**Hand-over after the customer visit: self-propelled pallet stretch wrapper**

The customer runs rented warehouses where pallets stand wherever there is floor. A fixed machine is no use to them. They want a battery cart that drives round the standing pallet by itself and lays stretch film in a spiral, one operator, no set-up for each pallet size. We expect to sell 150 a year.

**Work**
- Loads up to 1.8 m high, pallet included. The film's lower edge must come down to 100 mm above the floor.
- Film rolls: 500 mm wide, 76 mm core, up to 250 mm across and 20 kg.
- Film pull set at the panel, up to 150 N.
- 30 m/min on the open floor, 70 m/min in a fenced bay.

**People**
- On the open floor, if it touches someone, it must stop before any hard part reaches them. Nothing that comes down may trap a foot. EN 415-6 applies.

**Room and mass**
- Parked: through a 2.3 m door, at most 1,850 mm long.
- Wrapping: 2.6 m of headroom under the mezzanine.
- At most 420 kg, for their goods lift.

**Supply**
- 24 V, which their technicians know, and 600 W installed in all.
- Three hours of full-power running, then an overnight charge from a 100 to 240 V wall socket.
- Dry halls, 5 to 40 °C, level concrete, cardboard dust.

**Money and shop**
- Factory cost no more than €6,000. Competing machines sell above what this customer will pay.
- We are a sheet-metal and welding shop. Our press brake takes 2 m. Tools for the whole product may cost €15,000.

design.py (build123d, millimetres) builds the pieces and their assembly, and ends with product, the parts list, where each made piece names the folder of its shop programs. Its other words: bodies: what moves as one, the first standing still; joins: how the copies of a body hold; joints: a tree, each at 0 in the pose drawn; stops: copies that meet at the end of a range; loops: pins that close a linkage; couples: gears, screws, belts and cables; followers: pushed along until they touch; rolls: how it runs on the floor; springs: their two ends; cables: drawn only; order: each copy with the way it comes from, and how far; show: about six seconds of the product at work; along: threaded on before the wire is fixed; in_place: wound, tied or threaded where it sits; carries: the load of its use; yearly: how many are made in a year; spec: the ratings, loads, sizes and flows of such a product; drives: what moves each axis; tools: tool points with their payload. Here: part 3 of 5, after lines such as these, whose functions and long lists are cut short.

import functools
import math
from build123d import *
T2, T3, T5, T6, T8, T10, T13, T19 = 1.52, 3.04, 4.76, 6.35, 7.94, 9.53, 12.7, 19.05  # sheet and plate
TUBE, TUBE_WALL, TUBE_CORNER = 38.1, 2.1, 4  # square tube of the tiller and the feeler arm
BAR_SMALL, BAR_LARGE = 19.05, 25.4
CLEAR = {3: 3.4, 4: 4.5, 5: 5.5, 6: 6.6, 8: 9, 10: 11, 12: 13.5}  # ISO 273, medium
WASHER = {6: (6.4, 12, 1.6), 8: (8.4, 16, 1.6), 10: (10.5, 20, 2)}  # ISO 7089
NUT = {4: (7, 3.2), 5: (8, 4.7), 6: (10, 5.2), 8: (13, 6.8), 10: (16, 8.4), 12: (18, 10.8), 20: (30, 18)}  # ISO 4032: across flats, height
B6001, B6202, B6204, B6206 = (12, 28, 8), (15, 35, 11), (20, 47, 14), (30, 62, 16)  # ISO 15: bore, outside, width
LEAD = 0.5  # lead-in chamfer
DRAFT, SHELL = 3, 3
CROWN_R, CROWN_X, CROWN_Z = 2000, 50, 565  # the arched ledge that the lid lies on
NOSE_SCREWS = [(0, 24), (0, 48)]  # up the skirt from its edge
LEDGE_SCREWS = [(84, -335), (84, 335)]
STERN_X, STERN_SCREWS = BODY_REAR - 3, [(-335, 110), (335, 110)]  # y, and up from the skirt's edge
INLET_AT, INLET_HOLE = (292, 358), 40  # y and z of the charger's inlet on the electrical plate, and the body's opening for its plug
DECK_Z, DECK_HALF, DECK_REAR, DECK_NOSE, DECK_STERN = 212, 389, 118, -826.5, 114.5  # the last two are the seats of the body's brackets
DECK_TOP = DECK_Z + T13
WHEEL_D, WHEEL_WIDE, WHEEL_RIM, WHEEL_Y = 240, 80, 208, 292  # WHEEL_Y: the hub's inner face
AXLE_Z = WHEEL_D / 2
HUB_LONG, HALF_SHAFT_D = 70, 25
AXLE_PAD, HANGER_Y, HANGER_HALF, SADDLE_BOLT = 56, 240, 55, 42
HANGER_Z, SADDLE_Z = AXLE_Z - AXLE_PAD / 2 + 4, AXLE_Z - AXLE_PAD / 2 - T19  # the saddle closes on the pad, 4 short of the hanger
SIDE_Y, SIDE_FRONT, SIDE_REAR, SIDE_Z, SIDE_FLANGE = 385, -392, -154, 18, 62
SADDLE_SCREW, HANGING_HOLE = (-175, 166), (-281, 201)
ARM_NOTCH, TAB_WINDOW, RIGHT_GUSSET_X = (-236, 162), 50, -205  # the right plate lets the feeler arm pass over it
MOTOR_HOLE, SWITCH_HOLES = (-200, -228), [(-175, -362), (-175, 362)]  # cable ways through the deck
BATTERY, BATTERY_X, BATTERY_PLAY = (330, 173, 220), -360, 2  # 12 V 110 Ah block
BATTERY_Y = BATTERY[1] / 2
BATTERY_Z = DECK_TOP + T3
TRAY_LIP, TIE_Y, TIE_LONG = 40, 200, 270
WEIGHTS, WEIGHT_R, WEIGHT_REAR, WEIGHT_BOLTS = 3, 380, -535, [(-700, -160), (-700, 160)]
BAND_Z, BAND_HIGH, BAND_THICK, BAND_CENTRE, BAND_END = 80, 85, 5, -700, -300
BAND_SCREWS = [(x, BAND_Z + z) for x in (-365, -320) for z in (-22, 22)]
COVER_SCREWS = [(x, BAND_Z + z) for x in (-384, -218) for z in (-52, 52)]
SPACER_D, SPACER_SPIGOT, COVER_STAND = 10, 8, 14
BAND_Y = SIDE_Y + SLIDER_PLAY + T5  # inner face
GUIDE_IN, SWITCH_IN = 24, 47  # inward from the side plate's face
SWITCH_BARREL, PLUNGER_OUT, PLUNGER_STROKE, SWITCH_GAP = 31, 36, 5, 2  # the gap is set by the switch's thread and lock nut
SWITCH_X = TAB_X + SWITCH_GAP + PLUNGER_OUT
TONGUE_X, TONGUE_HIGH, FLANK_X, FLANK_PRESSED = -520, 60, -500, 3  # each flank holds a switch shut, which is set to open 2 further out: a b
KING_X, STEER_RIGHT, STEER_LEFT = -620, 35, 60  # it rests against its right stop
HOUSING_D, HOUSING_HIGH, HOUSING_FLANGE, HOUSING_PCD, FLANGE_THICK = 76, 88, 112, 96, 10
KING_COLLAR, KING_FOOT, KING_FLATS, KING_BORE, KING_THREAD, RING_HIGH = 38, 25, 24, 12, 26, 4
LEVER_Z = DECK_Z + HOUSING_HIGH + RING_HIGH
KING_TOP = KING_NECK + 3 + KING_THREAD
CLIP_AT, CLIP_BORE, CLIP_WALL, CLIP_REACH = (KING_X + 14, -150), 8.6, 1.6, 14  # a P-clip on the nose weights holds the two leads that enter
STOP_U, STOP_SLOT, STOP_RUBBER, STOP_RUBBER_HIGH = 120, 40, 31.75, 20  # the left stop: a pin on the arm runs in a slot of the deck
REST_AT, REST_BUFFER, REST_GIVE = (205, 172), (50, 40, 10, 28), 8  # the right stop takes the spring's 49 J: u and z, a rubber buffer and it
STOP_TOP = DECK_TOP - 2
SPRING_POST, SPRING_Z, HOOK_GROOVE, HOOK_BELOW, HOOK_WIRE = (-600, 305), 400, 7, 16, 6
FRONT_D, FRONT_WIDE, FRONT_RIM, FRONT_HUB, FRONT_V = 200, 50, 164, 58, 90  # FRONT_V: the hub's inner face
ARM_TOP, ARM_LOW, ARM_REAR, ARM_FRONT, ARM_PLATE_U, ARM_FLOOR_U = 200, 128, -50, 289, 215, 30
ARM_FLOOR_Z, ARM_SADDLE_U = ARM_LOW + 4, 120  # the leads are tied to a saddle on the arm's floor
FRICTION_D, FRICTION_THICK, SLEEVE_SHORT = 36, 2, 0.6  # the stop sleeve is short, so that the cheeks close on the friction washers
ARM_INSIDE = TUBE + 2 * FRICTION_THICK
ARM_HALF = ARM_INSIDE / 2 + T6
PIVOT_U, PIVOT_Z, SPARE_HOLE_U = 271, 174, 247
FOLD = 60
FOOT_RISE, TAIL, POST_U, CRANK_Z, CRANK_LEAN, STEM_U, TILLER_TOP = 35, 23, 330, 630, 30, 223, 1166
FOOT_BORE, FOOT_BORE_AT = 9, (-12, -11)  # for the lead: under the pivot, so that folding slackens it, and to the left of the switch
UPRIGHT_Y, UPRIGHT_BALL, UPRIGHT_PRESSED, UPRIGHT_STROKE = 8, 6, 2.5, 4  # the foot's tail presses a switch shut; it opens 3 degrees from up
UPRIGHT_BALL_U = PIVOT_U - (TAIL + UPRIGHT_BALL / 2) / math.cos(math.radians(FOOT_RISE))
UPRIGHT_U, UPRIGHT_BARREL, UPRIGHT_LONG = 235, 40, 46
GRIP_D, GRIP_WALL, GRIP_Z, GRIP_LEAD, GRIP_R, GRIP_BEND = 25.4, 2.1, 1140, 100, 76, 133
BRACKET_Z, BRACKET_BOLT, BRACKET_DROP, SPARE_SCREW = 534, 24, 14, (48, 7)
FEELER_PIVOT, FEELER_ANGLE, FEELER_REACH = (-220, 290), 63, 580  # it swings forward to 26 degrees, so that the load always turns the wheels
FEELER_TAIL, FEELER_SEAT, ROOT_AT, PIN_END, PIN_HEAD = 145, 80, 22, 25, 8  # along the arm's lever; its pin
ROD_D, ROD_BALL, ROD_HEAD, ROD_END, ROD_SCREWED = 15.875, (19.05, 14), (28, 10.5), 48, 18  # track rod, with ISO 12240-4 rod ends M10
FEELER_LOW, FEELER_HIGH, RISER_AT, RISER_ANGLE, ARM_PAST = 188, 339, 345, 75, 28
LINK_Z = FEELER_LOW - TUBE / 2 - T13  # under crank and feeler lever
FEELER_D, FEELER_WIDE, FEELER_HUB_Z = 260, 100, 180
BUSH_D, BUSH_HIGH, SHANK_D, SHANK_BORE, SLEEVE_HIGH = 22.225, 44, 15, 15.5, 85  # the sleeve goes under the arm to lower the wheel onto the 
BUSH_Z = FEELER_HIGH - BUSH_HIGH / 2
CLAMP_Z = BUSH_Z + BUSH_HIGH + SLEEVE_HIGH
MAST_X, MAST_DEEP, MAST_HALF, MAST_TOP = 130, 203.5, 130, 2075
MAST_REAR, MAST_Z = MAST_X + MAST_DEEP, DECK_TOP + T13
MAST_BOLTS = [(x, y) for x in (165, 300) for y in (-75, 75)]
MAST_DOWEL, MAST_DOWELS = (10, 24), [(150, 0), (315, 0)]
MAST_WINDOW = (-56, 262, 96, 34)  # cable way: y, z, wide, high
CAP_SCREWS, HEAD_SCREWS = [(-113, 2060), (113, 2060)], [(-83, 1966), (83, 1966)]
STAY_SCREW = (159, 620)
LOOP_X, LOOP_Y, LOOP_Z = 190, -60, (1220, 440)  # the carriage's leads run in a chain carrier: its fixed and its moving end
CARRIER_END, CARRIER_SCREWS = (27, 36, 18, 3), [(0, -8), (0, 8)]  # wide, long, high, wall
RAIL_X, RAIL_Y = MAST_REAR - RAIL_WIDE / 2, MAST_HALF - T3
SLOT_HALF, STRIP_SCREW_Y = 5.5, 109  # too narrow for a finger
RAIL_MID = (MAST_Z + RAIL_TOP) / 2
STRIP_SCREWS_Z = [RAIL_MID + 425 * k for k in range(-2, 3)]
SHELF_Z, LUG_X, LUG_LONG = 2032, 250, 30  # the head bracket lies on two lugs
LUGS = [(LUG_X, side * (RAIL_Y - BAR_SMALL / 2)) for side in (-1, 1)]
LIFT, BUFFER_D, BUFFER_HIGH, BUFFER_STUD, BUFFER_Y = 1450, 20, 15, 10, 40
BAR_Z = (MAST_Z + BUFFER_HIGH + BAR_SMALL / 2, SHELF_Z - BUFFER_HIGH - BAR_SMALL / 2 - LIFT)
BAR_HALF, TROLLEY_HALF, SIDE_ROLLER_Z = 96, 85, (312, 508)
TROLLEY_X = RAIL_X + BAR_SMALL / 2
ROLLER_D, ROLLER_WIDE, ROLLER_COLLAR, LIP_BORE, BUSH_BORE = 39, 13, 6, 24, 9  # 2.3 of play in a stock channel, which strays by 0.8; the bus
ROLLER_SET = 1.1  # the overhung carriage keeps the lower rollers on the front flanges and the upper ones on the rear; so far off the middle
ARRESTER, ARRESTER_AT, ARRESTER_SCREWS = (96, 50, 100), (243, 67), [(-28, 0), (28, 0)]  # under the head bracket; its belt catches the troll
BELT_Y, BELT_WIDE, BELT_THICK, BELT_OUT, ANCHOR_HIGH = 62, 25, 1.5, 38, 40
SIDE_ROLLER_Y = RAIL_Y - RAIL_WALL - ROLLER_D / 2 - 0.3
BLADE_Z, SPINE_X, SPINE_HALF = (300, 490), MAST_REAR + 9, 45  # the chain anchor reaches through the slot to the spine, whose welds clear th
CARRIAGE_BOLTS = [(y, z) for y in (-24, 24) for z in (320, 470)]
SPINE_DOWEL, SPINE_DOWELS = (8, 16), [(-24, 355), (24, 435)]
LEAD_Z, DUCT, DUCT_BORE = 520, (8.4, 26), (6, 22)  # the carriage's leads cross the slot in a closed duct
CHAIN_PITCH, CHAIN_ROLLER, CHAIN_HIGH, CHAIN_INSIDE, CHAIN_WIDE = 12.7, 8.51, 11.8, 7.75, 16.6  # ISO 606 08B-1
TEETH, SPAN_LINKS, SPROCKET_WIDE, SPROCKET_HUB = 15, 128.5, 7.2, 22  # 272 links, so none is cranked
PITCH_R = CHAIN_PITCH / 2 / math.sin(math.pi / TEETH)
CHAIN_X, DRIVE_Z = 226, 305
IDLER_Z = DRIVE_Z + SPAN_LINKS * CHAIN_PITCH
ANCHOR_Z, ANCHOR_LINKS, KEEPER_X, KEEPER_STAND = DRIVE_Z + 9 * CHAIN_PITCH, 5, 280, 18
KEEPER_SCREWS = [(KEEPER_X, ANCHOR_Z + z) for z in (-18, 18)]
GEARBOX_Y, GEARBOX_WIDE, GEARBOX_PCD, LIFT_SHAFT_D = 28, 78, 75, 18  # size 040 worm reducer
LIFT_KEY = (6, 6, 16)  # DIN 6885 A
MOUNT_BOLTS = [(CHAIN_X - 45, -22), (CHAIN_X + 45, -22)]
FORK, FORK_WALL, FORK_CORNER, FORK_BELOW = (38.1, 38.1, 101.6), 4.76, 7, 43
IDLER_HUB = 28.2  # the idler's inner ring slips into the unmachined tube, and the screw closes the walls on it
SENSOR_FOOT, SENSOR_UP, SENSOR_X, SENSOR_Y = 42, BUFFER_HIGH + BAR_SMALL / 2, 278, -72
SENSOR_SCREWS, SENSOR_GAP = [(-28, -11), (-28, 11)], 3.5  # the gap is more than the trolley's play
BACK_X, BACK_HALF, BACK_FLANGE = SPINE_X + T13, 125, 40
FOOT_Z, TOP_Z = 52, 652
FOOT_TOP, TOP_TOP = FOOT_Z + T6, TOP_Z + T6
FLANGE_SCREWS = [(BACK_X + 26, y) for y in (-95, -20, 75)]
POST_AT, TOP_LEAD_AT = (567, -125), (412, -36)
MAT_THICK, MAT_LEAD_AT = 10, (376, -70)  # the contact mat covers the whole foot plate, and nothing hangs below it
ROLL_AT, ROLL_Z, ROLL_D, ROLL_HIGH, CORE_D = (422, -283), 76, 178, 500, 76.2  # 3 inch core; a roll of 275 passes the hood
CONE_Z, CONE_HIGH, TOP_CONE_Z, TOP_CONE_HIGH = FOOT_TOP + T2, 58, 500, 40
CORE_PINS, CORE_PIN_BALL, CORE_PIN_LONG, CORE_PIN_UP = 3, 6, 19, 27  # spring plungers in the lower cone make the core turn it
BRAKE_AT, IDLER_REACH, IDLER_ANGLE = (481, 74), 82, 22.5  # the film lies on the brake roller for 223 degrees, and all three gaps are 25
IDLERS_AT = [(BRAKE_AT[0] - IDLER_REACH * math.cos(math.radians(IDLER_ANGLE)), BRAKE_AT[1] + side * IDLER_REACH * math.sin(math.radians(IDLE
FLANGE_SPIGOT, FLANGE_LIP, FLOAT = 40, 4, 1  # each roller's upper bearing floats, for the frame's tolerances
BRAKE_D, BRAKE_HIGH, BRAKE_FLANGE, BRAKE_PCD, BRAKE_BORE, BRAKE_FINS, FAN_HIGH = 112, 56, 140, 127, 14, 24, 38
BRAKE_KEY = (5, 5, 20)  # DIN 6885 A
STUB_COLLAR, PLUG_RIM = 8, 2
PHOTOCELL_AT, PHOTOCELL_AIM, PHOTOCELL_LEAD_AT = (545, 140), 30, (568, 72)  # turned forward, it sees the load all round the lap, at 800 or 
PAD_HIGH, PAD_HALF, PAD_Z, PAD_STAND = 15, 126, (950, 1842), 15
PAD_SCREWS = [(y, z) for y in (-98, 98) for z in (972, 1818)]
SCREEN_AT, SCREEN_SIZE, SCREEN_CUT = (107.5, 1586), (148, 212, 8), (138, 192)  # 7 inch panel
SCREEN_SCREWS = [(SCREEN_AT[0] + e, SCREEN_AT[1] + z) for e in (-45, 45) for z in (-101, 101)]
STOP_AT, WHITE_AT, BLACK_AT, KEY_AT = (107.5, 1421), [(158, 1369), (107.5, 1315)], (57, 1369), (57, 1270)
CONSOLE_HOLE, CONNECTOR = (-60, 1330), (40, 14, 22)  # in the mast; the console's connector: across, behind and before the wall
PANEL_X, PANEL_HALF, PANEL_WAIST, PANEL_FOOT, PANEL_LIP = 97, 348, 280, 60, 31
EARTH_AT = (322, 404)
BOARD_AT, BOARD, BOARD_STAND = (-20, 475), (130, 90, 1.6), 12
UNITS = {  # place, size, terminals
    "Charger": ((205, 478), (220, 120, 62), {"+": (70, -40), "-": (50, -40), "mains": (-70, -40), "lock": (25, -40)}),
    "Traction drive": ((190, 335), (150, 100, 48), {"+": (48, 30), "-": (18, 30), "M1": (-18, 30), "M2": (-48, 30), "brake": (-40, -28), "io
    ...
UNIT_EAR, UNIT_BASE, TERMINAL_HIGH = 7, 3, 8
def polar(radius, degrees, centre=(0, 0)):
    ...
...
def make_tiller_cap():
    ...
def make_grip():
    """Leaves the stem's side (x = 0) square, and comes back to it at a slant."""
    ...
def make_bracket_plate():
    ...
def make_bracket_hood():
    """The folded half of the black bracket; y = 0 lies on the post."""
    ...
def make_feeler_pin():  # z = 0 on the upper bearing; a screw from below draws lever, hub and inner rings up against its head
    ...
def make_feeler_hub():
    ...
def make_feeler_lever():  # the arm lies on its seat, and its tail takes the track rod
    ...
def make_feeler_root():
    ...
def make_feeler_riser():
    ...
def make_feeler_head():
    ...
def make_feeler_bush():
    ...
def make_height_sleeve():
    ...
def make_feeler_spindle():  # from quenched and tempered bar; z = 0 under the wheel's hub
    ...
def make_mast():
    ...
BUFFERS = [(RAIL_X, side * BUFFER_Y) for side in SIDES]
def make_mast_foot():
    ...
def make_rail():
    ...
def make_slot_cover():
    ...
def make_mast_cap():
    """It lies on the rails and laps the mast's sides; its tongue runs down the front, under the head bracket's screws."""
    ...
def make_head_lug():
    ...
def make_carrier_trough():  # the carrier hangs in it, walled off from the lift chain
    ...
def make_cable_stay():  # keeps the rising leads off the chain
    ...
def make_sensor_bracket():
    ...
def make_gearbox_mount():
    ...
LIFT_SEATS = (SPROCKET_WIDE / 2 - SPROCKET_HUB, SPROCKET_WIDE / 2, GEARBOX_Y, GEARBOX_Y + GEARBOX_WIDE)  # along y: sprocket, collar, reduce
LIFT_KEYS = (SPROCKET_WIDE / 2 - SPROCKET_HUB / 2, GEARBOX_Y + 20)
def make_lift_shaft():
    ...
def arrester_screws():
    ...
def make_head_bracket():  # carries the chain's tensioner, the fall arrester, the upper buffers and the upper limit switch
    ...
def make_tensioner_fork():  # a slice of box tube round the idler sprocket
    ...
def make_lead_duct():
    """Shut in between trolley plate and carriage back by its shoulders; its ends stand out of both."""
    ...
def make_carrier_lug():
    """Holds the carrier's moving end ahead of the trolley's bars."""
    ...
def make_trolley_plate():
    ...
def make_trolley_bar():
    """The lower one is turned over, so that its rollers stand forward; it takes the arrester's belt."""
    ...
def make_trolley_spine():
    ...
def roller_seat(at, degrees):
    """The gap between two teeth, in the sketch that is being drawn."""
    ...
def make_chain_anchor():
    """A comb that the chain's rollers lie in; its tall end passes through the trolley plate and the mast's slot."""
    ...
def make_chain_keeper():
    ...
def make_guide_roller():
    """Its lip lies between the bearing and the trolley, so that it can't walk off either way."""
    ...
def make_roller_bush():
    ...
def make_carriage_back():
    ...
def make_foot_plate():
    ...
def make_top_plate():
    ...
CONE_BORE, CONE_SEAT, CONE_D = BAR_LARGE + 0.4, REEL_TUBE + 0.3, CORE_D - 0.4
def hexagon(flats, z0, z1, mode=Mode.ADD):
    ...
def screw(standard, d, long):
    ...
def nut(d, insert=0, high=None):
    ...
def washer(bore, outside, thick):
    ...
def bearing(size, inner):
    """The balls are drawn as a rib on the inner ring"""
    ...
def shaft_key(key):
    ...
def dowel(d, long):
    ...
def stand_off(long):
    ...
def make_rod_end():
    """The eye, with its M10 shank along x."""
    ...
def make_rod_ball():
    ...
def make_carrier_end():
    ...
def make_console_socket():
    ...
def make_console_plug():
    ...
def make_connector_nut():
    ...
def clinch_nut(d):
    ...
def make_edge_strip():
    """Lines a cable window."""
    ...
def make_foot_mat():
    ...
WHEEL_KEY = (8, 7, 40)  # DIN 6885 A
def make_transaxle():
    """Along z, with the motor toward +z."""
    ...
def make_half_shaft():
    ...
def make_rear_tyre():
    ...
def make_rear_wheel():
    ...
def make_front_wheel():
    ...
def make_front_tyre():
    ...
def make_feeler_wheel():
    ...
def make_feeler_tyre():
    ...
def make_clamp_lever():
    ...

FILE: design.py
def electrical_unit(name):
    """A case on a base with two ears, and its terminals in front."""
    _, (wide, high, deep), terminals = UNITS[name]
    case = wide / 2 - 2 * UNIT_EAR
    with BuildPart() as p:
        block((-case, case), (-high / 2, high / 2), (0, deep))
        fillet(p.edges().filter_by(Axis.Z), 3)
        block((-wide / 2, wide / 2), (-high / 2 + 4, high / 2 - 4), (0, UNIT_BASE))
        holes(CLEAR[5], [(side * (wide / 2 - UNIT_EAR), 0) for side in SIDES])
        for spot in terminals.values():
            disc(13, deep, deep + TERMINAL_HIGH, spot)
    return p.part


@functools.cache
def bushing(hole):
    with BuildPart() as p:
        revolve(half_section((hole / 2 - 1.5, -11), (hole / 2 + 0.02, -11, LEAD), (hole / 2 + 0.02, 0), (hole / 2 + 2, 0), (hole / 2 + 2, 1.6), (hole / 2 - 1.5, 1.6, LEAD)))
    return p.part


def make_cable_saddle():
    with BuildPart() as p:
        block((-6, 6), (-9, 9), (0, 12))
        holes(6, [(0, 0)])
    return p.part


def make_lead_clip():
    """z = 0 under its foot; the leads pass along y."""
    high = CLIP_BORE / 2 + CLIP_WALL
    with BuildPart() as p:
        block((-7, CLIP_REACH), (-6, 6), (0, CLIP_WALL))
        with Locations(Plane.XZ * Pos(CLIP_REACH, high)):
            Cylinder(high, 12)
            Cylinder(CLIP_BORE / 2, 12, mode=Mode.SUBTRACT)
        holes(CLEAR[6], [(0, 0)])
    return p.part


def make_lead_grip():
    with BuildPart() as p:
        revolve(half_section((2, -8), (FOOT_BORE / 2 + 0.02, -8, LEAD), (FOOT_BORE / 2 + 0.02, 0), (6, 0), (6, 2, LEAD), (2, 2, 1)))
    return p.part


def make_tiller_switch():
    """z = 0 at the barrel's front."""
    bore = UPRIGHT_BALL / 2 + 0.05
    with BuildPart() as p:
        revolve(half_section((0, -UPRIGHT_LONG), (4, -UPRIGHT_LONG), (4, -UPRIGHT_BARREL), (6, -UPRIGHT_BARREL), (6, 0, LEAD), (bore, 0), (bore, -14), (0, -14)))
    return p.part


def make_tiller_plunger():
    ball = UPRIGHT_BALL_U - UPRIGHT_U
    with BuildPart() as p:
        disc(UPRIGHT_BALL, -10, ball)
        with Locations((0, 0, ball)):
            Sphere(UPRIGHT_BALL / 2)
    return p.part


def make_fall_arrester():
    """z = 0 on the face that is screwed on."""
    long, wide, high = ARRESTER
    with BuildPart() as p:
        extrude(outline((-long / 2, 0), (long / 2, 0), (long / 2, -high, 4), (-long / 2, -high, 40), on=Plane.XZ), wide / 2, both=True)
        blind_threads(8, 14, ARRESTER_SCREWS, Plane.XY)
    return p.part


def make_belt_anchor():
    """The belt is sewn through its slot."""
    half = BELT_WIDE / 2 + 5
    with BuildPart() as p:
        extrude(outline((-9, -9, 6), (9, -9, 6), (half, 20, 6), (half, ANCHOR_HIGH, 4), (-half, ANCHOR_HIGH, 4), (-half, 20, 6)), T3)
        with BuildSketch():
            with Locations((0, ANCHOR_HIGH - 9)):
                SlotOverall(BELT_WIDE + 1, 4)
        extrude(amount=T3, mode=Mode.SUBTRACT)
        holes(8.4, [(0, 0)])
    return p.part


def make_core_plunger():
    """z = 0 on the cone's outside."""
    bore, floor = CORE_PIN_BALL / 2 + 0.02, -CORE_PIN_BALL - 1
    with BuildPart() as p:
        revolve(half_section((0, -LEAD - CORE_PIN_LONG), (5, -LEAD - CORE_PIN_LONG, LEAD), (5, -LEAD, LEAD), (bore, -LEAD), (bore, floor), (0, floor)))
    return p.part


def make_core_ball():
    """The core presses it in by 1.3 of its 2."""
    with BuildPart() as p:
        with Locations((0, 0, (CORE_D - CONE_D - CORE_PIN_BALL) / 2)):
            Sphere(CORE_PIN_BALL / 2)
    return p.part


def make_bumper_switch():
    with BuildPart() as p:
        revolve(half_section((0, -26), (8, -26, 1), (8, 0), (6, 0), (6, SWITCH_BARREL), (3.05, SWITCH_BARREL), (3.05, 0), (0, 0)))
    return p.part


def make_switch_plunger():
    with BuildPart() as p:
        revolve(half_section((0, PLUNGER_STROKE), (3, PLUNGER_STROKE), (3, PLUNGER_OUT, 1), (0, PLUNGER_OUT)))
    return p.part


SENSOR_LONG, SENSOR_OUT = 50, RAIL_X - BAR_SMALL / 2 - SENSOR_GAP - SENSOR_X


def make_barrel_sensor():
    with BuildPart() as p:
        revolve(half_section((0, -SENSOR_LONG), (4, -SENSOR_LONG), (4, -44), (6, -44), (6, 0, 0.5), (0, 0)))
    return p.part


def rubber_buffer(d, high, stud, long):
    with BuildPart() as p:
        revolve(half_section((0, -long), (stud / 2, -long), (stud / 2, 0), (d / 2, 0), (d / 2, high, 2), (0, high)))
    return p.part


def make_buffer():
    return rubber_buffer(BUFFER_D, BUFFER_HIGH, 6, BUFFER_STUD)


def make_brake_mount():
    with BuildPart() as p:
        add(make_buffer())
        holes(6, [(0, 0)], Plane.XY.offset(BUFFER_HIGH), 8)
    return p.part


LIFT_MOTOR_AT, LIFT_MOTOR_TOP = -40, 235


def make_lift_gearmotor():
    """z = 0 on the face that is bolted on; the motor rises along -y."""
    motor = Plane((LIFT_MOTOR_AT, 0, GEARBOX_WIDE / 2), AFT, LEFT)
    with BuildPart() as p:
        block((-71.5, 50), (-50, 50), (4, GEARBOX_WIDE - 4))
        fillet(p.edges().filter_by(Axis.Z), 8)
        disc(88, 0, GEARBOX_WIDE)
        for d, low, high in ((56, 50, 62), (84, 62, 72), (78, 72, 210), (50, 210, LIFT_MOTOR_TOP)):  # neck, flange, motor, encoder
            with Locations(motor.offset((low + high) / 2)):
                Cylinder(d / 2, high - low)
        holes(30.1, [(0, 0)])
        blind_threads(6, 11, ring_of(4, GEARBOX_PCD, 45), facing(0))
    return p.part


def make_lift_output():
    with BuildPart() as p:
        add(round_bar(30, GEARBOX_WIDE, LIFT_SHAFT_D))
        keyway(LIFT_KEY, LIFT_SHAFT_D / 2)
    return p.part


def sprocket(hub, bore):
    with BuildPart() as p:
        with BuildSketch():
            Circle(PITCH_R + 3)
            for k in range(TEETH):
                roller_seat(polar(PITCH_R, 360 * k / TEETH), 360 * k / TEETH)
        extrude(amount=SPROCKET_WIDE / 2, both=True)
        disc(44, *hub)
        holes(bore, [(0, 0)])
    return p.part


def make_drive_sprocket():
    with BuildPart() as p:
        add(sprocket(LIFT_SEATS[:2], LIFT_SHAFT_D))
        keyway(LIFT_KEY, LIFT_SHAFT_D / 2)
    return p.part


def make_idler_sprocket():
    return sprocket((-6, 6), 24.1)


def make_idler_core():
    half = IDLER_HUB / 2
    with BuildPart() as p:
        revolve(half_section((6.05, -half), (10, -half), (10, -8), (14, -8), (14, -6.05), (12, -6.05), (12, 6.05), (14, 6.05), (14, 8), (10, 8), (10, half), (6.05, half)))
    return p.part


def make_chain():
    """Its link plates are drawn as two bands"""
    span, step = IDLER_Z - DRIVE_Z, 360 / TEETH
    rollers = [spot for k in range(int(SPAN_LINKS)) for spot in ((PITCH_R, (k + 1) * CHAIN_PITCH), (-PITCH_R, (k + 0.5) * CHAIN_PITCH))]
    rollers += [spot for k in range(TEETH // 2 + 1) for spot in (polar(PITCH_R, -k * step), polar(PITCH_R, (k + 0.5) * step, (0, span)))]
    with BuildPart() as p:
        with BuildSketch(*[Plane.XY.offset(z) for z in (-CHAIN_WIDE / 2, CHAIN_INSIDE / 2)]):
            with Locations((0, span / 2)):
                SlotCenterToCenter(span, 2 * PITCH_R + CHAIN_HIGH, rotation=90)
                SlotCenterToCenter(span, 2 * PITCH_R - CHAIN_HIGH, rotation=90, mode=Mode.SUBTRACT)
        extrude(amount=(CHAIN_WIDE - CHAIN_INSIDE) / 2)
        with Locations(*rollers):
            Cylinder(CHAIN_ROLLER / 2, CHAIN_INSIDE + 1)
    return p.part

def make_film_brake():
    """A finned case, with the fan on top."""
    with BuildPart() as p:
        revolve(half_section((14.5, 0), (BRAKE_FLANGE / 2, 0), (BRAKE_FLANGE / 2, 6), (BRAKE_D / 2, 6), (BRAKE_D / 2, BRAKE_HIGH + FAN_HIGH, 2), (0, BRAKE_HIGH + FAN_HIGH), (0, BRAKE_HIGH), (14.5, BRAKE_HIGH),
                             (14.5, 38.3), (40.5, 38.3), (40.5, 17.7), (14.5, 17.7)))
        add(Pos(0, 0, BRAKE_HIGH + 8) * round_bar(BRAKE_D - 6, FAN_HIGH, 46), mode=Mode.SUBTRACT)
        with Locations(*[Rot(0, 0, 360 * k / BRAKE_FINS) for k in range(BRAKE_FINS) if k % (BRAKE_FINS // 4)]):
            block((BRAKE_D / 2 - 1, BRAKE_FLANGE / 2 - 1), (-1, 1), (6, BRAKE_HIGH))
        holes(CLEAR[6], ring_of(4, BRAKE_PCD))
    return p.part


def make_brake_rotor():
    with BuildPart() as p:
        revolve(half_section((BRAKE_BORE / 2, 2), (14, 2), (14, 18), (40, 18), (40, 38), (14, 38), (14, BRAKE_HIGH - 2), (BRAKE_BORE / 2, BRAKE_HIGH - 2)))
        keyway(BRAKE_KEY, BRAKE_BORE / 2)
    return p.part


def make_film_roll():
    core = CORE_D / 2
    with BuildPart() as p:
        revolve(half_section((core, 0), (ROLL_D / 2, 0, 3), (ROLL_D / 2, ROLL_HIGH, 3), (core + 9, ROLL_HIGH), (core + 9, ROLL_HIGH + 8), (core, ROLL_HIGH + 8)))
    return p.part


SCREEN_DEEP, BUTTON_DEEP, CONTACTS_R, INLET_DEEP, DISPLAY = 34, 36, 9.5, 45, ((-43, 43), (-77, 77))


def make_screen():
    wide, high, thick = SCREEN_SIZE
    with BuildPart() as p:
        extrude(outline((-wide / 2, 0), (wide / 2, 0), (wide / 2, thick - 4), (wide / 2 - 23, thick), (23 - wide / 2, thick), (-wide / 2, thick - 4), on=Plane.XZ), high / 2, both=True)
        block(*DISPLAY, (thick - 4, thick), Mode.SUBTRACT)
        with BuildSketch():
            RectangleRounded(SCREEN_CUT[0] - 1, SCREEN_CUT[1] - 1, 3)
        extrude(amount=-SCREEN_DEEP)
        holes(3, [(SCREEN_AT[0] - e, z - SCREEN_AT[1]) for e, z in SCREEN_SCREWS], depth=6)
    return p.part


def make_screen_glass():
    with BuildPart() as p:
        block(*DISPLAY, (SCREEN_SIZE[2] - 4, SCREEN_SIZE[2] - 2))
    return p.part


def panel_control(*front, deep=BUTTON_DEEP):
    """An M22 x 1.5 barrel with its contacts behind, and that shape in front of the panel."""
    with BuildPart() as p:
        revolve(half_section((0, -deep), (CONTACTS_R, -deep), (CONTACTS_R, -12), (11, -12), (11, 0), *front))
    return p.part


def make_push_button():
    return panel_control((15, 0), (15, 8, 1), (12, 8), (12, 4), (0, 4))


def make_button_cap():
    with BuildPart() as p:
        revolve(half_section((0, 4), (11.95, 4), (11.95, 10, 1), (0, 10)))
    return p.part


def make_key_switch():
    with BuildPart() as p:
        add(panel_control((15, 0), (15, 8, 1), (11, 8), (11, 12, 1), (0, 12)))
        block((-2, 2), (-10, 10), (12, 26))
    return p.part


def make_stop_button():
    return panel_control((30, 0), (30, 2), (15, 2), (15, 14), (9, 14), (9, 6), (0, 6))


def make_stop_mushroom():
    with BuildPart() as p:
        revolve(outline((0, 6), (8.95, 6), (8.95, 20), (22, 20), (22, 32, 6), (0, 34), on=Plane.XZ))
    return p.part


def make_tiller_rocker():
    with BuildPart() as p:
        add(panel_control((15, 0), (15, 4), (0, 4)))
        extrude(outline((-13, 3), (13, 3), (13, 12, 1), (0, 9), (-13, 12, 1), on=Plane.XZ), 7, both=True)
    return p.part


def make_mains_inlet():
    return panel_control((15, 0), (15, 10, 1), (0, 10), deep=INLET_DEEP)


def make_ring_nut():
    with BuildPart() as p:
        hexagon(26, 0, 6)
        holes(22, [(0, 0)])
    return p.part


# ================================================================ where the pieces stand
def tube_line(frame, start, headings, names):
    """The place of each mitred tube in a line that lies in frame's xy plane."""
    places, at = {}, start
    for name, heading in zip(names, headings):
        places[name] = frame * Pos(*at) * Rot(0, 0, heading)
        at = polar(MITRED[name][0], heading, at)
    return places


def spot(location, *point):
    return tuple((location * Pos(*point)).position)


def way(location, *direction):
    return tuple(Vector(spot(location, *direction)) - location.position)


def screws(kind, frame, spots):
    return [frame * Pos(*s) * screw(*kind) for s in spots]


def ends_of(frame, low, high):
    """Two places that look outward from the ends of something along z."""
    return [frame * facing(low).location, frame * Pos(0, 0, high)]


def named(kind):
    return f"{kind[0]} M{kind[1]}x{kind[2]}"


SOCKET, BUTTON, SUNK, HEX, SET = "ISO4762", "ISO7380", "ISO10642", "ISO4017", "ISO4026"
PATCHED = ("Band screw", "Body screw", "Console screw", "Screen screw", "Cone screw")  # thread-locker cracks polycarbonate and ABS: these go in dry, and a nylon patch locks them; the band's at 0.6 Nm
SCREWS = {  # the others that have no lock nut or lock washer go in with medium thread-locker, which isn't listed as a join
    "Saddle screw": (SOCKET, 10, 45), "Wheel screw": (HEX, 10, 25), "Axle screw": (BUTTON, 10, 20), "Feeler screw": (BUTTON, 10, 20), "Housing screw": (SOCKET, 8, 20), "Weight screw": (SOCKET, 12, 70),
    "Pivot screw": (BUTTON, 10, 70), "Bracket screw": (BUTTON, 6, 50), "Cover screw": (BUTTON, 5, 12), "Band screw": (BUTTON, 4, 10), "Spring guide": (HEX, 5, 45), "Clip screw": (BUTTON, 6, 16),
    "Mast screw": (SOCKET, 12, 25), "Mount screw": (SOCKET, 6, 20), "Gearbox screw": (SOCKET, 6, 16), "Shaft screw": (BUTTON, 6, 12), "Sensor screw": (BUTTON, 5, 10), "Roller screw": (BUTTON, 8, 25),
    "Keeper screw": (SOCKET, 6, 12), "Head screw": (BUTTON, 8, 12), "Lug screw": (SOCKET, 6, 16), "Stay screw": (BUTTON, 8, 16), "Cap screw": (BUTTON, 6, 10), "Tension screw": (HEX, 10, 60), "Idler screw": (HEX, 12, 55),
    "Strip screw": (BUTTON, 4, 6), "Carriage screw": (SOCKET, 10, 16), "Flange screw": (BUTTON, 6, 12), "Stub screw": (BUTTON, 6, 20), "Post screw": (BUTTON, 8, 20), "Post top screw": (SUNK, 8, 20), "Top screw": (SOCKET, 6, 16),
    "Brake screw": (SOCKET, 6, 12), "Hood screw": (BUTTON, 5, 12), "Reel screw": (BUTTON, 10, 20), "Cone screw": (SET, 6, 16), "Panel screw": (SOCKET, 8, 16), "Unit screw": (SOCKET, 5, 8), "Board screw": (SOCKET, 3, 8),
    "Body screw": (BUTTON, 6, 12), "Console screw": (BUTTON, 6, 12), "Plate screw": (BUTTON, 4, 12), "Screen screw": (SOCKET, 3, 6),
    "Pin screw": (HEX, 10, 25), "Rod screw": (HEX, 10, 30), "Spare screw": (BUTTON, 6, 10), "Side roller screw": (BUTTON, 6, 25), "Carrier screw": (BUTTON, 5, 10),
    "Arrester screw": (SOCKET, 8, 20), "Belt screw": (BUTTON, 8, 20),
}
BAND_WASHER = (4.3, 12, 1)  # ISO 7093: 8 MPa on the band
HUB_WASHER, END_WASHER, SHAFT_WASHER, SIDE_WASHER = (11, 34, 3), (10.5, 25, 4), (6.6, 22, 2), (6.4, 17, 3)  # DIN 440 M10, DIN 7349 M10, DIN 440 M6, DIN 7349 M6
LOCK_WASHER, CONE_WASHER = (10.7, 16.6, 2.5), (10.5, 23, 2.5)  # DIN 25201 M10; DIN 6796 M10, which is drawn flat

AXLES = [place((0, 0, AXLE_Z), (0, side, 0)) for side in SIDES]
WHEELS = [axle * Pos(0, 0, WHEEL_Y) for axle in AXLES]
SIDE_PLATES = [Pos(0, side * SIDE_Y) for side in SIDES]
SLIDERS = [Pos(0, -SIDE_Y, BAND_Z), Pos(0, SIDE_Y, BAND_Z) * Rot(180, 0, 0)]


def outward(spots, y):
    """Places on both sides of the cart, at x and z, that look away from its middle."""
    return [place((x, side * y, z), (0, side, 0)) for side in SIDES for x, z in spots]


def behind_tab(inward, x=SIDE_REAR, up=FORE):
    return [place((x, side * (SIDE_Y - inward), BAND_Z), up) for side in SIDES]


SWITCHES = behind_tab(SWITCH_IN, SWITCH_X) + outward([(FLANK_X, BAND_Z)], BAND_Y + FLANK_PRESSED - PLUNGER_OUT)
PLUNGERS = SWITCHES[:2] + [at * Pos(0, 0, -FLANK_PRESSED) for at in SWITCHES[2:]]
SWITCH_NUTS = behind_tab(SWITCH_IN, SIDE_REAR - T5) + [at * Rot(180, 0, 0) for at in outward([(FLANK_X, BAND_Z)], SIDE_Y - T5)]
SADDLE_BOLTS = [place((x * SADDLE_BOLT, y * HANGER_Y, SADDLE_Z), DOWN) for y in SIDES for x in SIDES]
ARM_SIDES = [STEERING * place((0, 0, FRONT_D / 2), (0, side, 0)) for side in SIDES]
FRONT_WHEELS = [side * Pos(0, 0, FRONT_V) for side in ARM_SIDES]
PIVOTS = [STEERING * place((-u, 0, z), LEFT) for u, z in ((PIVOT_U, PIVOT_Z), FOLD_STOP)]  # pivot, stop
TILLER = tube_line(STEERING * place((0, 0, 0), RIGHT, FORE), polar(-TAIL, FOOT_RISE, (PIVOT_U, PIVOT_Z)), (FOOT_RISE, 90, 90 + CRANK_LEAN, 90), list(MITRED)[:4])
FEELER = tube_line(FEELER_ARM * lengthwise(0), (ROOT_AT, FEELER_LOW), (0, RISER_ANGLE, 0), list(MITRED)[4:])
SPINDLE = FEELER_ARM * Pos(FEELER_REACH, 0)
FEELER_WHEEL = SPINDLE * Pos(0, 0, FEELER_HUB_Z)
UPRIGHT = STEERING * place((-UPRIGHT_U, UPRIGHT_Y, PIVOT_Z), FORE)
FOOT_MOUTH = TILLER["tiller_foot"] * place((0, *FOOT_BORE_AT), FORE)
ARM_SADDLE = STEERING * Pos(-ARM_SADDLE_U, 0, ARM_FLOOR_Z)
LEAD_CLIP = Pos(*CLIP_AT, DECK_TOP + WEIGHTS * T19)
STEM = STEERING * Pos(-STEM_U, 0)
POST = STEERING * Pos(-POST_U, 0, BRACKET_Z)
IDLE_SEATS = [wheel * Pos(0, 0, z) for wheel in (*FRONT_WHEELS, FEELER_WHEEL) for z in (0, FRONT_HUB - B6204[2])]
KING_SEATS = [Pos(*at, z) for at in KING_HOUSINGS for z in (DECK_Z, DECK_Z + HOUSING_HIGH - B6206[2])]
FEELER_UNDER = FEELER_ARM * facing(LINK_Z).location
ROD_Z, ROD_WAY = LINK_Z - WASHER[10][2] - ROD_BALL[1] / 2, (Vector(ROD_PINS[1]) - Vector(ROD_PINS[0])).normalized()
ROD_EYES = [place((*at, ROD_Z), DOWN, tuple(ROD_WAY * sign)) for at, sign in zip(ROD_PINS, (1, -1))]
TRACK_ROD = ROD_EYES[0] * Plane.YZ.offset((math.dist(*ROD_PINS) - ROD_LONG) / 2).location
SPRING_WAY = (Vector(SPRING_POST) - Vector(LEVER_PIN_AT)).normalized()
SPRING_ENDS = [tuple(Vector(*LEVER_PIN_AT, SPRING_Z) - SPRING_WAY * HOOKED[0]), tuple(Vector(*SPRING_POST, SPRING_Z) + SPRING_WAY * HOOKED[1])]

LIFT_AXIS, IDLER_AXIS = place((CHAIN_X, 0, DRIVE_Z), RIGHT), place((CHAIN_X, 0, IDLER_Z), RIGHT)
FORK_TOP = IDLER_Z - FORK_BELOW + FORK[2]
ROLLERS = [place((RAIL_X + aft * ROLLER_SET, side * BAR_HALF, z), (0, side, 0)) for aft, z in zip(SIDES, BAR_Z) for side in SIDES] + [place((TROLLEY_X, side * SIDE_ROLLER_Y, z), FORE) for z in SIDE_ROLLER_Z for side in SIDES]
ROLLER_SEATS = [roller * Pos(0, 0, ROLLER_COLLAR) for roller in ROLLERS]
BELT_ANCHOR = place((RAIL_X - BAR_SMALL / 2, BELT_Y, BAR_Z[0]), FORE, LEFT)
SENSOR_FEET = [Pos(SENSOR_X, SENSOR_Y, MAST_Z), place((SENSOR_X, SENSOR_Y, SHELF_Z), DOWN), PHOTOCELL_FOOT]  # low limit, high limit
SENSORS = [foot * place((0, 0, SENSOR_UP), AFT) for foot in SENSOR_FEET]
FLANGE = place((*BRAKE_AT, TOP_Z), DOWN)
STUBS = [at for idler in IDLERS_AT for at in (Pos(*idler, FOOT_TOP), place((*idler, TOP_Z), DOWN))] + [Pos(*BRAKE_AT, FOOT_TOP)]
STUB_SEATS = [stub * Pos(0, 0, STUB_COLLAR + FLOAT * (k % 2)) for k, stub in enumerate(STUBS)]
CONES = [Pos(*ROLL_AT, z) for z in (CONE_Z, TOP_CONE_Z)]
TIES = outward([SADDLE_SCREW], SIDE_Y)
CARRIER_ENDS = [place((LOOP_X, LOOP_Y, LOOP_Z[0]), AFT), place((TROLLEY_X - BAR_LARGE, LOOP_Y, LOOP_Z[1]), FORE)]
CONSOLE_CONNECTOR = place((MAST_X, *CONSOLE_HOLE), FORE)
PLATE_FRONT = FACE.location * Pos(0, 0, T2)
CONTROLS = [FACE.location * Pos(*s) for s in on_face([STOP_AT, *WHITE_AT, BLACK_AT, KEY_AT])]
UNIT_AT = {name: place((PANEL_X - T3, *unit[0]), FORE, LEFT) for name, unit in UNITS.items()}
BOARD_PLACE = place((PANEL_X - BOARD_STAND, *BOARD_AT), FORE, LEFT)
BATTERIES = [Pos(BATTERY_X, side * BATTERY_Y, BATTERY_Z) for side in SIDES]
BATTERY_TOP = BATTERY_Z + BATTERY[2]
BATTERY_PADS = [at * place((x * BATTERY[0] / 2, y * BATTERY[1] / 2, TRAY_LIP / 2), (x, y, 0)) for at, side in zip(BATTERIES, SIDES) for x, y in ((-1, 0), (1, 0), (0, side))]
BODY_FIXINGS = [NOSE.location * Pos(*at) for at in NOSE_SCREWS] + [Pos(*at, CROWN_Z) for at in LEDGE_SCREWS] + [STERN.location * Pos(*at) for at in STERN_SCREWS]
INLET = place((PANEL_X, *INLET_AT), AFT)
EARTH = place((PANEL_X - T3, *EARTH_AT), FORE, DOWN)
BUSHINGS = {  # for the cables, by the hole's diameter
    40: [Pos(*MOTOR_HOLE, DECK_TOP)],
    20: [*[Pos(*at, DECK_TOP) for at in SWITCH_HOLES], Pos(*TOP_LEAD_AT, TOP_TOP)],
    12: [Pos(*PHOTOCELL_LEAD_AT, TOP_TOP), Pos(*MAT_LEAD_AT, FOOT_TOP), place((KING_X, 0, ARM_TOP - T13), DOWN), Pos(KING_X, 0, KING_TOP)],
}

if __name__ == "__main__":
    side_cover, slider, gusset, hanger, saddle, rib = make_bumper_cover(), make_bumper_slider(), make_gusset(), make_axle_hanger(), make_axle_saddle(), make_deck_rib()
    rail, slot_cover, buffer, sensor, roller, bush = make_rail(), make_slot_cover(), make_buffer(), make_barrel_sensor(), make_guide_roller(), make_roller_bush()
    flip = Pos(0, 0, RAIL_MID) * Rot(180, 0, 0) * Pos(0, 0, -RAIL_MID)
    S = SCREWS
    assembly = Compound(children=[
        Pos(0, 0, DECK_Z) * make_deck(),  # Deck-1
        SIDE_PLATES[0] * make_left_side_plate(),  # Left side plate-1
        SIDE_PLATES[1] * make_right_side_plate(),  # Right side plate-1
        *[place((x, y, DECK_Z), up, inward) * gusset for x, y, up, inward in ((SIDE_FRONT, T5 - SIDE_Y, AFT, RIGHT), (RIGHT_GUSSET_X, SIDE_Y - T5, FORE, LEFT))],  # Gusset
        *[lengthwise(side * HANGER_Y + T19 / 2) * Pos(0, HANGER_Z) * hanger for side in SIDES],  # Axle hanger
        *[lengthwise(side * (MAST_HALF - 14) + T10 / 2) * Pos(0, DECK_Z) * rib for side in SIDES],  # Deck rib
        NOSE.location * Pos(0, 0, -SHELL - 0.3 - T6) * make_nose_bracket(),  # Nose bracket-1
        *[STERN.location * Pos(y, 0, -SHELL - 0.3 - T6) * make_stern_bracket() for y, _ in STERN_SCREWS],  # Stern bracket
        *[Rot(0, 0, turn) * make_wheel_guard() for turn in (180, 0)],  # Wheel guard
        STEERING * lengthwise(ARM_HALF + REST_BUFFER[1] + T13) * make_stop_lug(),  # Stop lug-1
        STEERING * place((-REST_AT[0], ARM_HALF + REST_BUFFER[1], REST_AT[1]), LEFT) * rubber_buffer(*REST_BUFFER),  # Steering buffer-1
        Pos(BATTERY_X, 0, DECK_TOP) * make_battery_tray(),  # Battery tray-1
        Pos(*SPRING_POST, DECK_Z) * make_spring_post(),  # Spring post-1
        *[Pos(0, 0, DECK_TOP + k * T19) * make_nose_weight() for k in range(WEIGHTS)],  # Nose weight
        *screws(S["Weight screw"], Pos(0, 0, DECK_TOP + WEIGHTS * T19), WEIGHT_BOLTS),  # Weight screw
        lengthwise(0) * Pos(0, AXLE_Z) * make_transaxle(),  # Transaxle-1
        *[axle * make_half_shaft() for axle in AXLES],  # Half shaft
        *[Pos(0, side * HANGER_Y, SADDLE_Z) * saddle for side in SIDES],  # Axle saddle
        *[at * washer(*WASHER[10]) for at in SADDLE_BOLTS],  # Saddle washer
        *[at * Pos(0, 0, WASHER[10][2]) * screw(*S["Saddle screw"]) for at in SADDLE_BOLTS],  # Saddle screw
        *[wheel * Pos(HALF_SHAFT_D / 2 - key_depth(WHEEL_KEY), 0, 24) * shaft_key(WHEEL_KEY) for wheel in WHEELS],  # Wheel key
        *[wheel * make_rear_wheel() for wheel in WHEELS],  # Rear wheel
        *[wheel * make_rear_tyre() for wheel in WHEELS],  # Rear tyre
        *[wheel * Pos(0, 0, HUB_LONG) * washer(*HUB_WASHER) for wheel in WHEELS],  # Wheel washer
        *[wheel * Pos(0, 0, HUB_LONG + HUB_WASHER[2]) * washer(*LOCK_WASHER) for wheel in WHEELS],  # Lock washer
        *[wheel * Pos(0, 0, HUB_LONG + HUB_WASHER[2] + LOCK_WASHER[2]) * screw(*S["Wheel screw"]) for wheel in WHEELS],  # Wheel screw
        *[seat * make_kingpin_housing() for seat in KING_SEATS[::2]],  # Kingpin housing
        *[s for at in KING_HOUSINGS for s in screws(S["Housing screw"], Pos(*at, DECK_TOP + FLANGE_THICK), ring_of(4, HOUSING_PCD, 45))],  # Housing screw
        *[seat * bearing(B6206, False) for seat in KING_SEATS],  # Kingpin bearing
        *[seat * bearing(B6206, True) for seat in KING_SEATS],  # Kingpin race
        *[seat * Pos(0, 0, B6206[2]) * make_kingpin_spacer() for seat in KING_SEATS[::2]],  # Kingpin spacer
        STEERING * Pos(0, 0, ARM_TOP) * make_kingpin(),  # Kingpin-1
        STEERING * Pos(0, 0, LEVER_Z - RING_HIGH) * make_kingpin_ring(),  # Kingpin ring-1
        STEERING * Pos(0, 0, LEVER_Z) * make_steering_lever(),  # Steering lever-1
        Pos(*LEVER_PIN_AT, LEVER_Z) * make_lever_pin(),  # Lever pin-1
        STEERING * Pos(0, 0, LEVER_Z + T13) * washer(21, 37, 3),  # Kingpin washer-1
        STEERING * Pos(0, 0, LEVER_Z + T13 + 3) * nut(20, 6),  # Kingpin nut-1
        place(SPRING_ENDS[0], tuple(SPRING_WAY), tuple(SPRING_WAY.cross(Vector(UP)))) * make_steering_spring(),  # Steering spring-1
        STEERING * Pos(0, 0, ARM_TOP - T13) * make_steering_top(),  # Steering top-1
        STEERING * Pos(0, 0, ARM_FLOOR_Z) * make_steering_floor(),  # Steering floor-1
        STEERING * crosswise(-ARM_PLATE_U - T5) * make_switch_lug(),  # Switch lug-1
        UPRIGHT * make_tiller_switch(),  # Tiller switch-1
        UPRIGHT * make_tiller_plunger(),  # Tiller plunger-1
        STEERING * Pos(0, 0, LINK_Z) * make_steering_crank(),  # Steering crank-1
        STEERING * Pos(-STOP_U, 0, ARM_TOP - T13) * make_stop_pin(),  # Stop pin-1
        STEERING * Pos(-STOP_U, 0, STOP_TOP - STOP_RUBBER_HIGH) * make_stop_rubber(),  # Stop rubber-1
        *[STEERING * lengthwise(y) * make_steering_cheek() for y in (-ARM_INSIDE / 2, ARM_HALF)],  # Steering cheek
        ARM_SIDES[0] * make_front_axle(),  # Front axle-1
        *[wheel * make_front_wheel() for wheel in FRONT_WHEELS],  # Front wheel
        *[wheel * make_front_tyre() for wheel in FRONT_WHEELS],  # Front tyre
        *[seat * bearing(B6204, False) for seat in IDLE_SEATS],  # Wheel bearing
        *[seat * bearing(B6204, True) for seat in IDLE_SEATS],  # Wheel race
        *[seat * Pos(0, 0, B6204[2]) * make_wheel_spacer() for seat in IDLE_SEATS[::2]],  # Wheel spacer
        *[at * washer(*END_WASHER) for at in (*[wheel * Pos(0, 0, FRONT_HUB) for wheel in FRONT_WHEELS], FEELER_WHEEL * Rot(180, 0, 0))],  # Axle washer
        *[wheel * Pos(0, 0, FRONT_HUB + END_WASHER[2]) * screw(*S["Axle screw"]) for wheel in FRONT_WHEELS],  # Axle screw
        TRACK_ROD * make_track_rod(),  # Track rod-1
        *[at * nut(10, high=5) for at in ends_of(TRACK_ROD, 0, ROD_LONG)],  # Rod nut
        *[at * make_rod_end() for at in ROD_EYES],  # Rod end
        *[at * make_rod_ball() for at in ROD_EYES],  # Rod ball
        *[at * washer(*WASHER[10]) for eye in ROD_EYES for at in ends_of(eye, -ROD_BALL[1] / 2, ROD_BALL[1] / 2)],  # Rod washer
        *[at * Pos(0, 0, ROD_BALL[1] / 2 + WASHER[10][2]) * screw(*S["Rod screw"]) for at in ROD_EYES],  # Rod screw
        FEELER_ARM * Pos(0, 0, DECK_Z + HOUSING_HIGH) * make_feeler_pin(),  # Feeler pin-1
        FEELER_UNDER * washer(*HUB_WASHER),  # Pin washer-1
        FEELER_UNDER * Pos(0, 0, HUB_WASHER[2]) * washer(*LOCK_WASHER),  # Pin lock washer-1
        FEELER_UNDER * Pos(0, 0, HUB_WASHER[2] + LOCK_WASHER[2]) * screw(*S["Pin screw"]),  # Pin screw-1
        FEELER_ARM * Pos(0, 0, LINK_Z) * make_feeler_lever(),  # Feeler lever-1
        FEELER_ARM * Pos(0, 0, LINK_Z + T13) * make_feeler_hub(),  # Feeler hub-1
        FEELER["feeler_root"] * make_feeler_root(),  # Feeler root-1
        FEELER["feeler_riser"] * make_feeler_riser(),  # Feeler riser-1
        FEELER["feeler_head"] * make_feeler_head(),  # Feeler head-1
        SPINDLE * Pos(0, 0, BUSH_Z) * make_feeler_bush(),  # Feeler bush-1
        FEELER_WHEEL * make_feeler_spindle(),  # Feeler spindle-1
        FEELER_WHEEL * make_feeler_wheel(),  # Feeler wheel-1
        FEELER_WHEEL * make_feeler_tyre(),  # Feeler tyre-1
        FEELER_WHEEL * facing(-END_WASHER[2]).location * screw(*S["Feeler screw"]),  # Feeler screw-1
        SPINDLE * Pos(0, 0, BUSH_Z + BUSH_HIGH) * make_height_sleeve(),  # Height sleeve-1
        SPINDLE * Pos(0, 0, CLAMP_Z) * make_clamp_lever(),  # Clamp lever-1
        TILLER["tiller_foot"] * make_tiller_foot(),  # Tiller foot-1
        FOOT_MOUTH * make_lead_grip(),  # Lead grip-1
        TILLER["tiller_post"] * make_tiller_post(),  # Tiller post-1
        TILLER["tiller_crank"] * make_tiller_crank(),  # Tiller crank-1
        TILLER["tiller_stem"] * make_tiller_stem(),  # Tiller stem-1
        STEM * Pos(0, 0, TILLER_TOP) * make_tiller_cap(),  # Tiller cap-1
        STEM * Pos(0, 0, TILLER_TOP + T5) * make_tiller_rocker(),  # Tiller rocker-1
        *[STEM * place((0, side * TUBE / 2, GRIP_Z), (side, 0, 0), (0, side, 0)) * make_grip() for side in SIDES],  # Grip
        POST * lengthwise(TUBE / 2 + T3) * make_bracket_plate(),  # Bracket plate-1
        POST * Pos(0, -TUBE / 2) * make_bracket_hood(),  # Bracket hood-1
        *[POST * place((side * BRACKET_BOLT, TUBE / 2 + T3, -BRACKET_DROP), RIGHT) * screw(*S["Bracket screw"]) for side in SIDES],  # Bracket screw
        *[POST * place((side * BRACKET_BOLT, -TUBE / 2 - T3, -BRACKET_DROP), LEFT) * clinch_nut(6) for side in SIDES],  # Bracket nut
        POST * place((SPARE_SCREW[0], TUBE / 2 + T3, SPARE_SCREW[1]), RIGHT) * clinch_nut(6),  # Spare nut-1
        POST * place((SPARE_SCREW[0], TUBE / 2, SPARE_SCREW[1]), LEFT) * screw(*S["Spare screw"]),  # Spare screw-1
        *[at * Rot(180, 0, 0) * make_friction_washer() for at in ends_of(PIVOTS[0], -ARM_INSIDE / 2, ARM_INSIDE / 2)[::-1]],  # Friction washer
        PIVOTS[1] * Pos(0, 0, SLEEVE_SHORT - ARM_INSIDE / 2) * Rot(0, 0, 90 - FOOT_RISE + FOLD / 2) * make_stop_sleeve(),  # Stop sleeve-1
        *[at * Pos(0, 0, ARM_HALF) * screw(*S["Pivot screw"]) for at in PIVOTS],  # Pivot screw
        *[at * facing(-ARM_HALF).location * washer(*CONE_WASHER) for at in PIVOTS],  # Spring washer
        *[at * facing(-ARM_HALF - CONE_WASHER[2]).location * nut(10, 3) for at in PIVOTS],  # Pivot nut
        make_bumper_band(),  # Bumper band-1
        *[at * slider for at in SLIDERS],  # Bumper slider

        *[at * washer(*BAND_WASHER) for at in outward(BAND_SCREWS, BAND_Y + BAND_THICK)],  # Band washer
        *[at * screw(*S["Band screw"]) for at in outward(BAND_SCREWS, BAND_Y + BAND_THICK + BAND_WASHER[2])],  # Band screw
        *[at * make_cover_spacer() for at in outward(COVER_SCREWS, SIDE_Y)],  # Cover spacer
        *[lengthwise(y) * side_cover for y in (-SIDE_Y - COVER_STAND, SIDE_Y + COVER_STAND + T3)],  # Bumper cover
        *[at * screw(*S["Cover screw"]) for at in outward(COVER_SCREWS, SIDE_Y + COVER_STAND + T3)],  # Cover screw
        *[at * make_bumper_spring() for at in behind_tab(GUIDE_IN, SIDE_REAR - T5)],  # Bumper spring
        *[at * screw(*S["Spring guide"]) for at in behind_tab(GUIDE_IN, up=AFT)],  # Spring guide
        *[at * make_bumper_switch() for at in SWITCHES],  # Bumper switch
        *[at * make_switch_plunger() for at in PLUNGERS],  # Switch plunger
        *[at * nut(12, high=6) for at in (*SWITCH_NUTS, UPRIGHT * Pos(0, 0, ARM_PLATE_U + T5 - UPRIGHT_U))],  # Switch nut
        *[at * screw(*S["Clip screw"]) for at in (*TIES, ARM_SADDLE * facing(0).location, LEAD_CLIP * Pos(0, 0, CLIP_WALL))],  # Clip screw
        *[at * make_cable_saddle() for at in (*[tie * facing(-T5).location for tie in TIES], ARM_SADDLE * Pos(0, 0, T6))],  # Cable saddle
        LEAD_CLIP * make_lead_clip(),  # Lead clip-1
        make_mast(),  # Mast-1
        Pos(0, 0, DECK_TOP) * make_mast_foot(),  # Mast foot-1
        *[Pos(*at, DECK_Z) * dowel(*MAST_DOWEL) for at in MAST_DOWELS],  # Mast dowel
        *[Pos(*at, SHELF_Z - BAR_SMALL / 2) * make_head_lug() for at in LUGS],  # Head lug
        make_carrier_trough(),  # Carrier trough-1
        *[CARRIER_ENDS[0] * Pos(*at) * facing(-T2).location * clinch_nut(5) for at in CARRIER_SCREWS],  # Carrier nut
        *[at * make_carrier_end() for at in CARRIER_ENDS],  # Carrier end
        *[s for at in CARRIER_ENDS for s in screws(S["Carrier screw"], at * Pos(0, 0, CARRIER_END[3]), CARRIER_SCREWS)],  # Carrier screw
        CONSOLE_CONNECTOR * make_console_socket(),  # Console socket-1
        CONSOLE_CONNECTOR * make_console_plug(),  # Console plug-1
        CONSOLE_CONNECTOR * facing(-T3).location * make_connector_nut(),  # Connector nut-1
        *[place((MAST_X + T3, *at), FORE) * stand_off(PAD_STAND) for at in PAD_SCREWS],  # Console stand-off
        *[place((x, *MAST_WINDOW[:2]), FORE) * make_edge_strip() for x in (MAST_X, PANEL_X - T3)],  # Edge strip
        *[turn * Pos(RAIL_X, -RAIL_Y, MAST_Z) * rail for turn in (Pos(), flip)],  # Rail
        *[place((*at, DECK_Z), DOWN) * screw(*S["Mast screw"]) for at in MAST_BOLTS],  # Mast screw
        *[turn * crosswise(MAST_REAR) * slot_cover for turn in (flip, Pos())],  # Slot cover
        *screws(S["Strip screw"], crosswise(MAST_REAR + T2), [(side * STRIP_SCREW_Y, z) for side in SIDES for z in STRIP_SCREWS_Z]),  # Strip screw
        make_mast_cap(),  # Mast cap-1
        *[place((MAST_X + T3, *at), AFT) * clinch_nut(6) for at in CAP_SCREWS],  # Cap nut
        *[place((MAST_X - T2, *at), FORE) * screw(*S["Cap screw"]) for at in CAP_SCREWS],  # Cap screw
        make_cable_stay(),  # Cable stay-1
        *[at * screw(*S["Stay screw"]) for at in outward([STAY_SCREW], MAST_HALF)],  # Stay screw
        *[at * Rot(180, 0, 0) * nut(8, high=6.5) for at in outward([STAY_SCREW], RAIL_Y - T3)],  # Stay nut
        *[place((*at, z), up) * buffer for z, up in ((MAST_Z, UP), (SHELF_Z, DOWN)) for at in BUFFERS],  # Buffer
        *[foot * make_sensor_bracket() for foot in SENSOR_FEET],  # Sensor bracket
        *[s for foot in SENSOR_FEET for s in screws(S["Sensor screw"], foot * Pos(0, 0, T5), SENSOR_SCREWS)],  # Sensor screw
        *[at * Pos(0, 0, SENSOR_OUT) * sensor for at in SENSORS[:2]],  # Limit switch
        SENSORS[2] * Pos(0, 0, SENSOR_OUT) * sensor,  # Photocell-1
        *[at * nut(12, high=6) for at in SENSORS],  # Sensor nut
        Pos(CHAIN_X, 0, MAST_Z) * make_gearbox_mount(),  # Gearbox mount-1
        *[place((*at, DECK_TOP), DOWN) * screw(*S["Mount screw"]) for at in MOUNT_BOLTS],  # Mount screw
        LIFT_AXIS * Pos(0, 0, GEARBOX_Y) * make_lift_gearmotor(),  # Lift gearmotor-1
        LIFT_AXIS * Pos(0, 0, GEARBOX_Y) * make_lift_output(),  # Lift output-1
        *screws(S["Gearbox screw"], LIFT_AXIS * facing(GEARBOX_Y - T6).location, ring_of(4, GEARBOX_PCD, 45)),  # Gearbox screw
        LIFT_AXIS * make_lift_shaft(),  # Lift shaft-1
        *[LIFT_AXIS * Pos(LIFT_SHAFT_D / 2 - key_depth(LIFT_KEY), 0, z) * shaft_key(LIFT_KEY) for z in LIFT_KEYS],  # Lift key
        LIFT_AXIS * make_drive_sprocket(),  # Drive sprocket-1
        *[at * washer(*SHAFT_WASHER) for at in ends_of(LIFT_AXIS, LIFT_SEATS[0], LIFT_SEATS[3])],  # Shaft washer
        *[at * Pos(0, 0, SHAFT_WASHER[2]) * screw(*S["Shaft screw"]) for at in ends_of(LIFT_AXIS, LIFT_SEATS[0], LIFT_SEATS[3])],  # Shaft screw
        lengthwise(0) * Pos(CHAIN_X, DRIVE_Z) * make_chain(),  # Chain-1
        make_head_bracket(),  # Head bracket-1
        *[place((MAST_X - T2, *at), FORE) * screw(*S["Head screw"]) for at in HEAD_SCREWS],  # Head screw
        *screws(S["Lug screw"], Pos(0, 0, SHELF_Z + T8), LUGS),  # Lug screw
        Pos(*ARRESTER_AT, SHELF_Z) * make_fall_arrester(),  # Fall arrester-1
        *screws(S["Arrester screw"], Pos(0, 0, SHELF_Z + T8), arrester_screws()),  # Arrester screw
        BELT_ANCHOR * make_belt_anchor(),  # Belt anchor-1
        BELT_ANCHOR * Pos(0, 0, T3) * screw(*S["Belt screw"]),  # Belt screw-1
        Pos(CHAIN_X, 0, FORK_TOP - FORK[2] / 2) * make_tensioner_fork(),  # Tensioner fork-1
        place((CHAIN_X, 0, FORK_TOP - FORK_WALL), DOWN) * screw(*S["Tension screw"]),  # Tension screw-1
        *[Pos(CHAIN_X, 0, z) * nut(10) for z in (FORK_TOP, SHELF_Z - NUT[10][1], SHELF_Z + T8)],  # Tension nut
        IDLER_AXIS * Rot(0, 0, 180 / TEETH) * make_idler_sprocket(),  # Idler sprocket-1
        IDLER_AXIS * make_idler_core(),  # Idler core-1
        IDLER_AXIS * facing(-FORK[1] / 2).location * screw(*S["Idler screw"]),  # Idler screw-1
        IDLER_AXIS * Pos(0, 0, FORK[1] / 2) * nut(12, 3.6),  # Idler nut-1
        crosswise(TROLLEY_X) * make_trolley_plate(),  # Trolley plate-1
        *[place((RAIL_X, 0, z), RIGHT, toward) * make_trolley_bar() for z, toward in zip(BAR_Z, (FORE, AFT))],  # Trolley bar
        crosswise(SPINE_X) * make_trolley_spine(),  # Trolley spine-1
        *[place((BACK_X - 10, *at), AFT) * dowel(*SPINE_DOWEL) for at in SPINE_DOWELS],  # Spine dowel
        CARRIER_ENDS[1] * Pos(0, 0, -BAR_LARGE / 2) * make_carrier_lug(),  # Carrier lug-1
        Pos(0, 0, LEAD_Z) * make_lead_duct(),  # Lead duct-1
        lengthwise(0) * make_chain_anchor(),  # Chain anchor-1
        make_chain_keeper(),  # Chain keeper-1
        *[place((x, -T6 / 2, z), RIGHT) * stand_off(KEEPER_STAND) for x, z in KEEPER_SCREWS],  # Keeper stand-off
        *[place((x, KEEPER_STAND - T6 / 2 + T3, z), RIGHT) * screw(*S["Keeper screw"]) for x, z in KEEPER_SCREWS],  # Keeper screw
        *[at * bush for at in ROLLERS],  # Roller bush
        *[at * facing(B6001[2]).location * roller for at in ROLLER_SEATS],  # Guide roller
        *[at * bearing(B6001, False) for at in ROLLER_SEATS + STUB_SEATS],  # Roller bearing
        *[at * bearing(B6001, True) for at in ROLLER_SEATS + STUB_SEATS],  # Roller race
        *[at * Pos(0, 0, B6001[2]) * washer(*WASHER[8]) for at in ROLLER_SEATS[:4]],  # Roller washer
        *[at * Pos(0, 0, B6001[2] + WASHER[8][2]) * screw(*S["Roller screw"]) for at in ROLLER_SEATS[:4]],  # Roller screw
        *[at * Pos(0, 0, B6001[2]) * washer(*SIDE_WASHER) for at in ROLLER_SEATS[4:]],  # Side roller washer
        *[at * Pos(0, 0, B6001[2] + SIDE_WASHER[2]) * screw(*S["Side roller screw"]) for at in ROLLER_SEATS[4:]],  # Side roller screw
        make_carriage_back(),  # Carriage back-1
        *screws(S["Carriage screw"], crosswise(BACK_X + T5), CARRIAGE_BOLTS),  # Carriage screw
        Pos(0, 0, FOOT_Z) * make_foot_plate(),  # Foot plate-1
        Pos(0, 0, FOOT_Z) * make_foot_mat(),  # Foot mat-1
        Pos(0, 0, TOP_Z) * make_top_plate(),  # Top plate-1
        *screws(S["Top screw"], Pos(0, 0, TOP_TOP), FLANGE_SCREWS),  # Top screw
        *[place((*at, TOP_Z - T5), DOWN) * clinch_nut(6) for at in FLANGE_SCREWS],  # Top nut
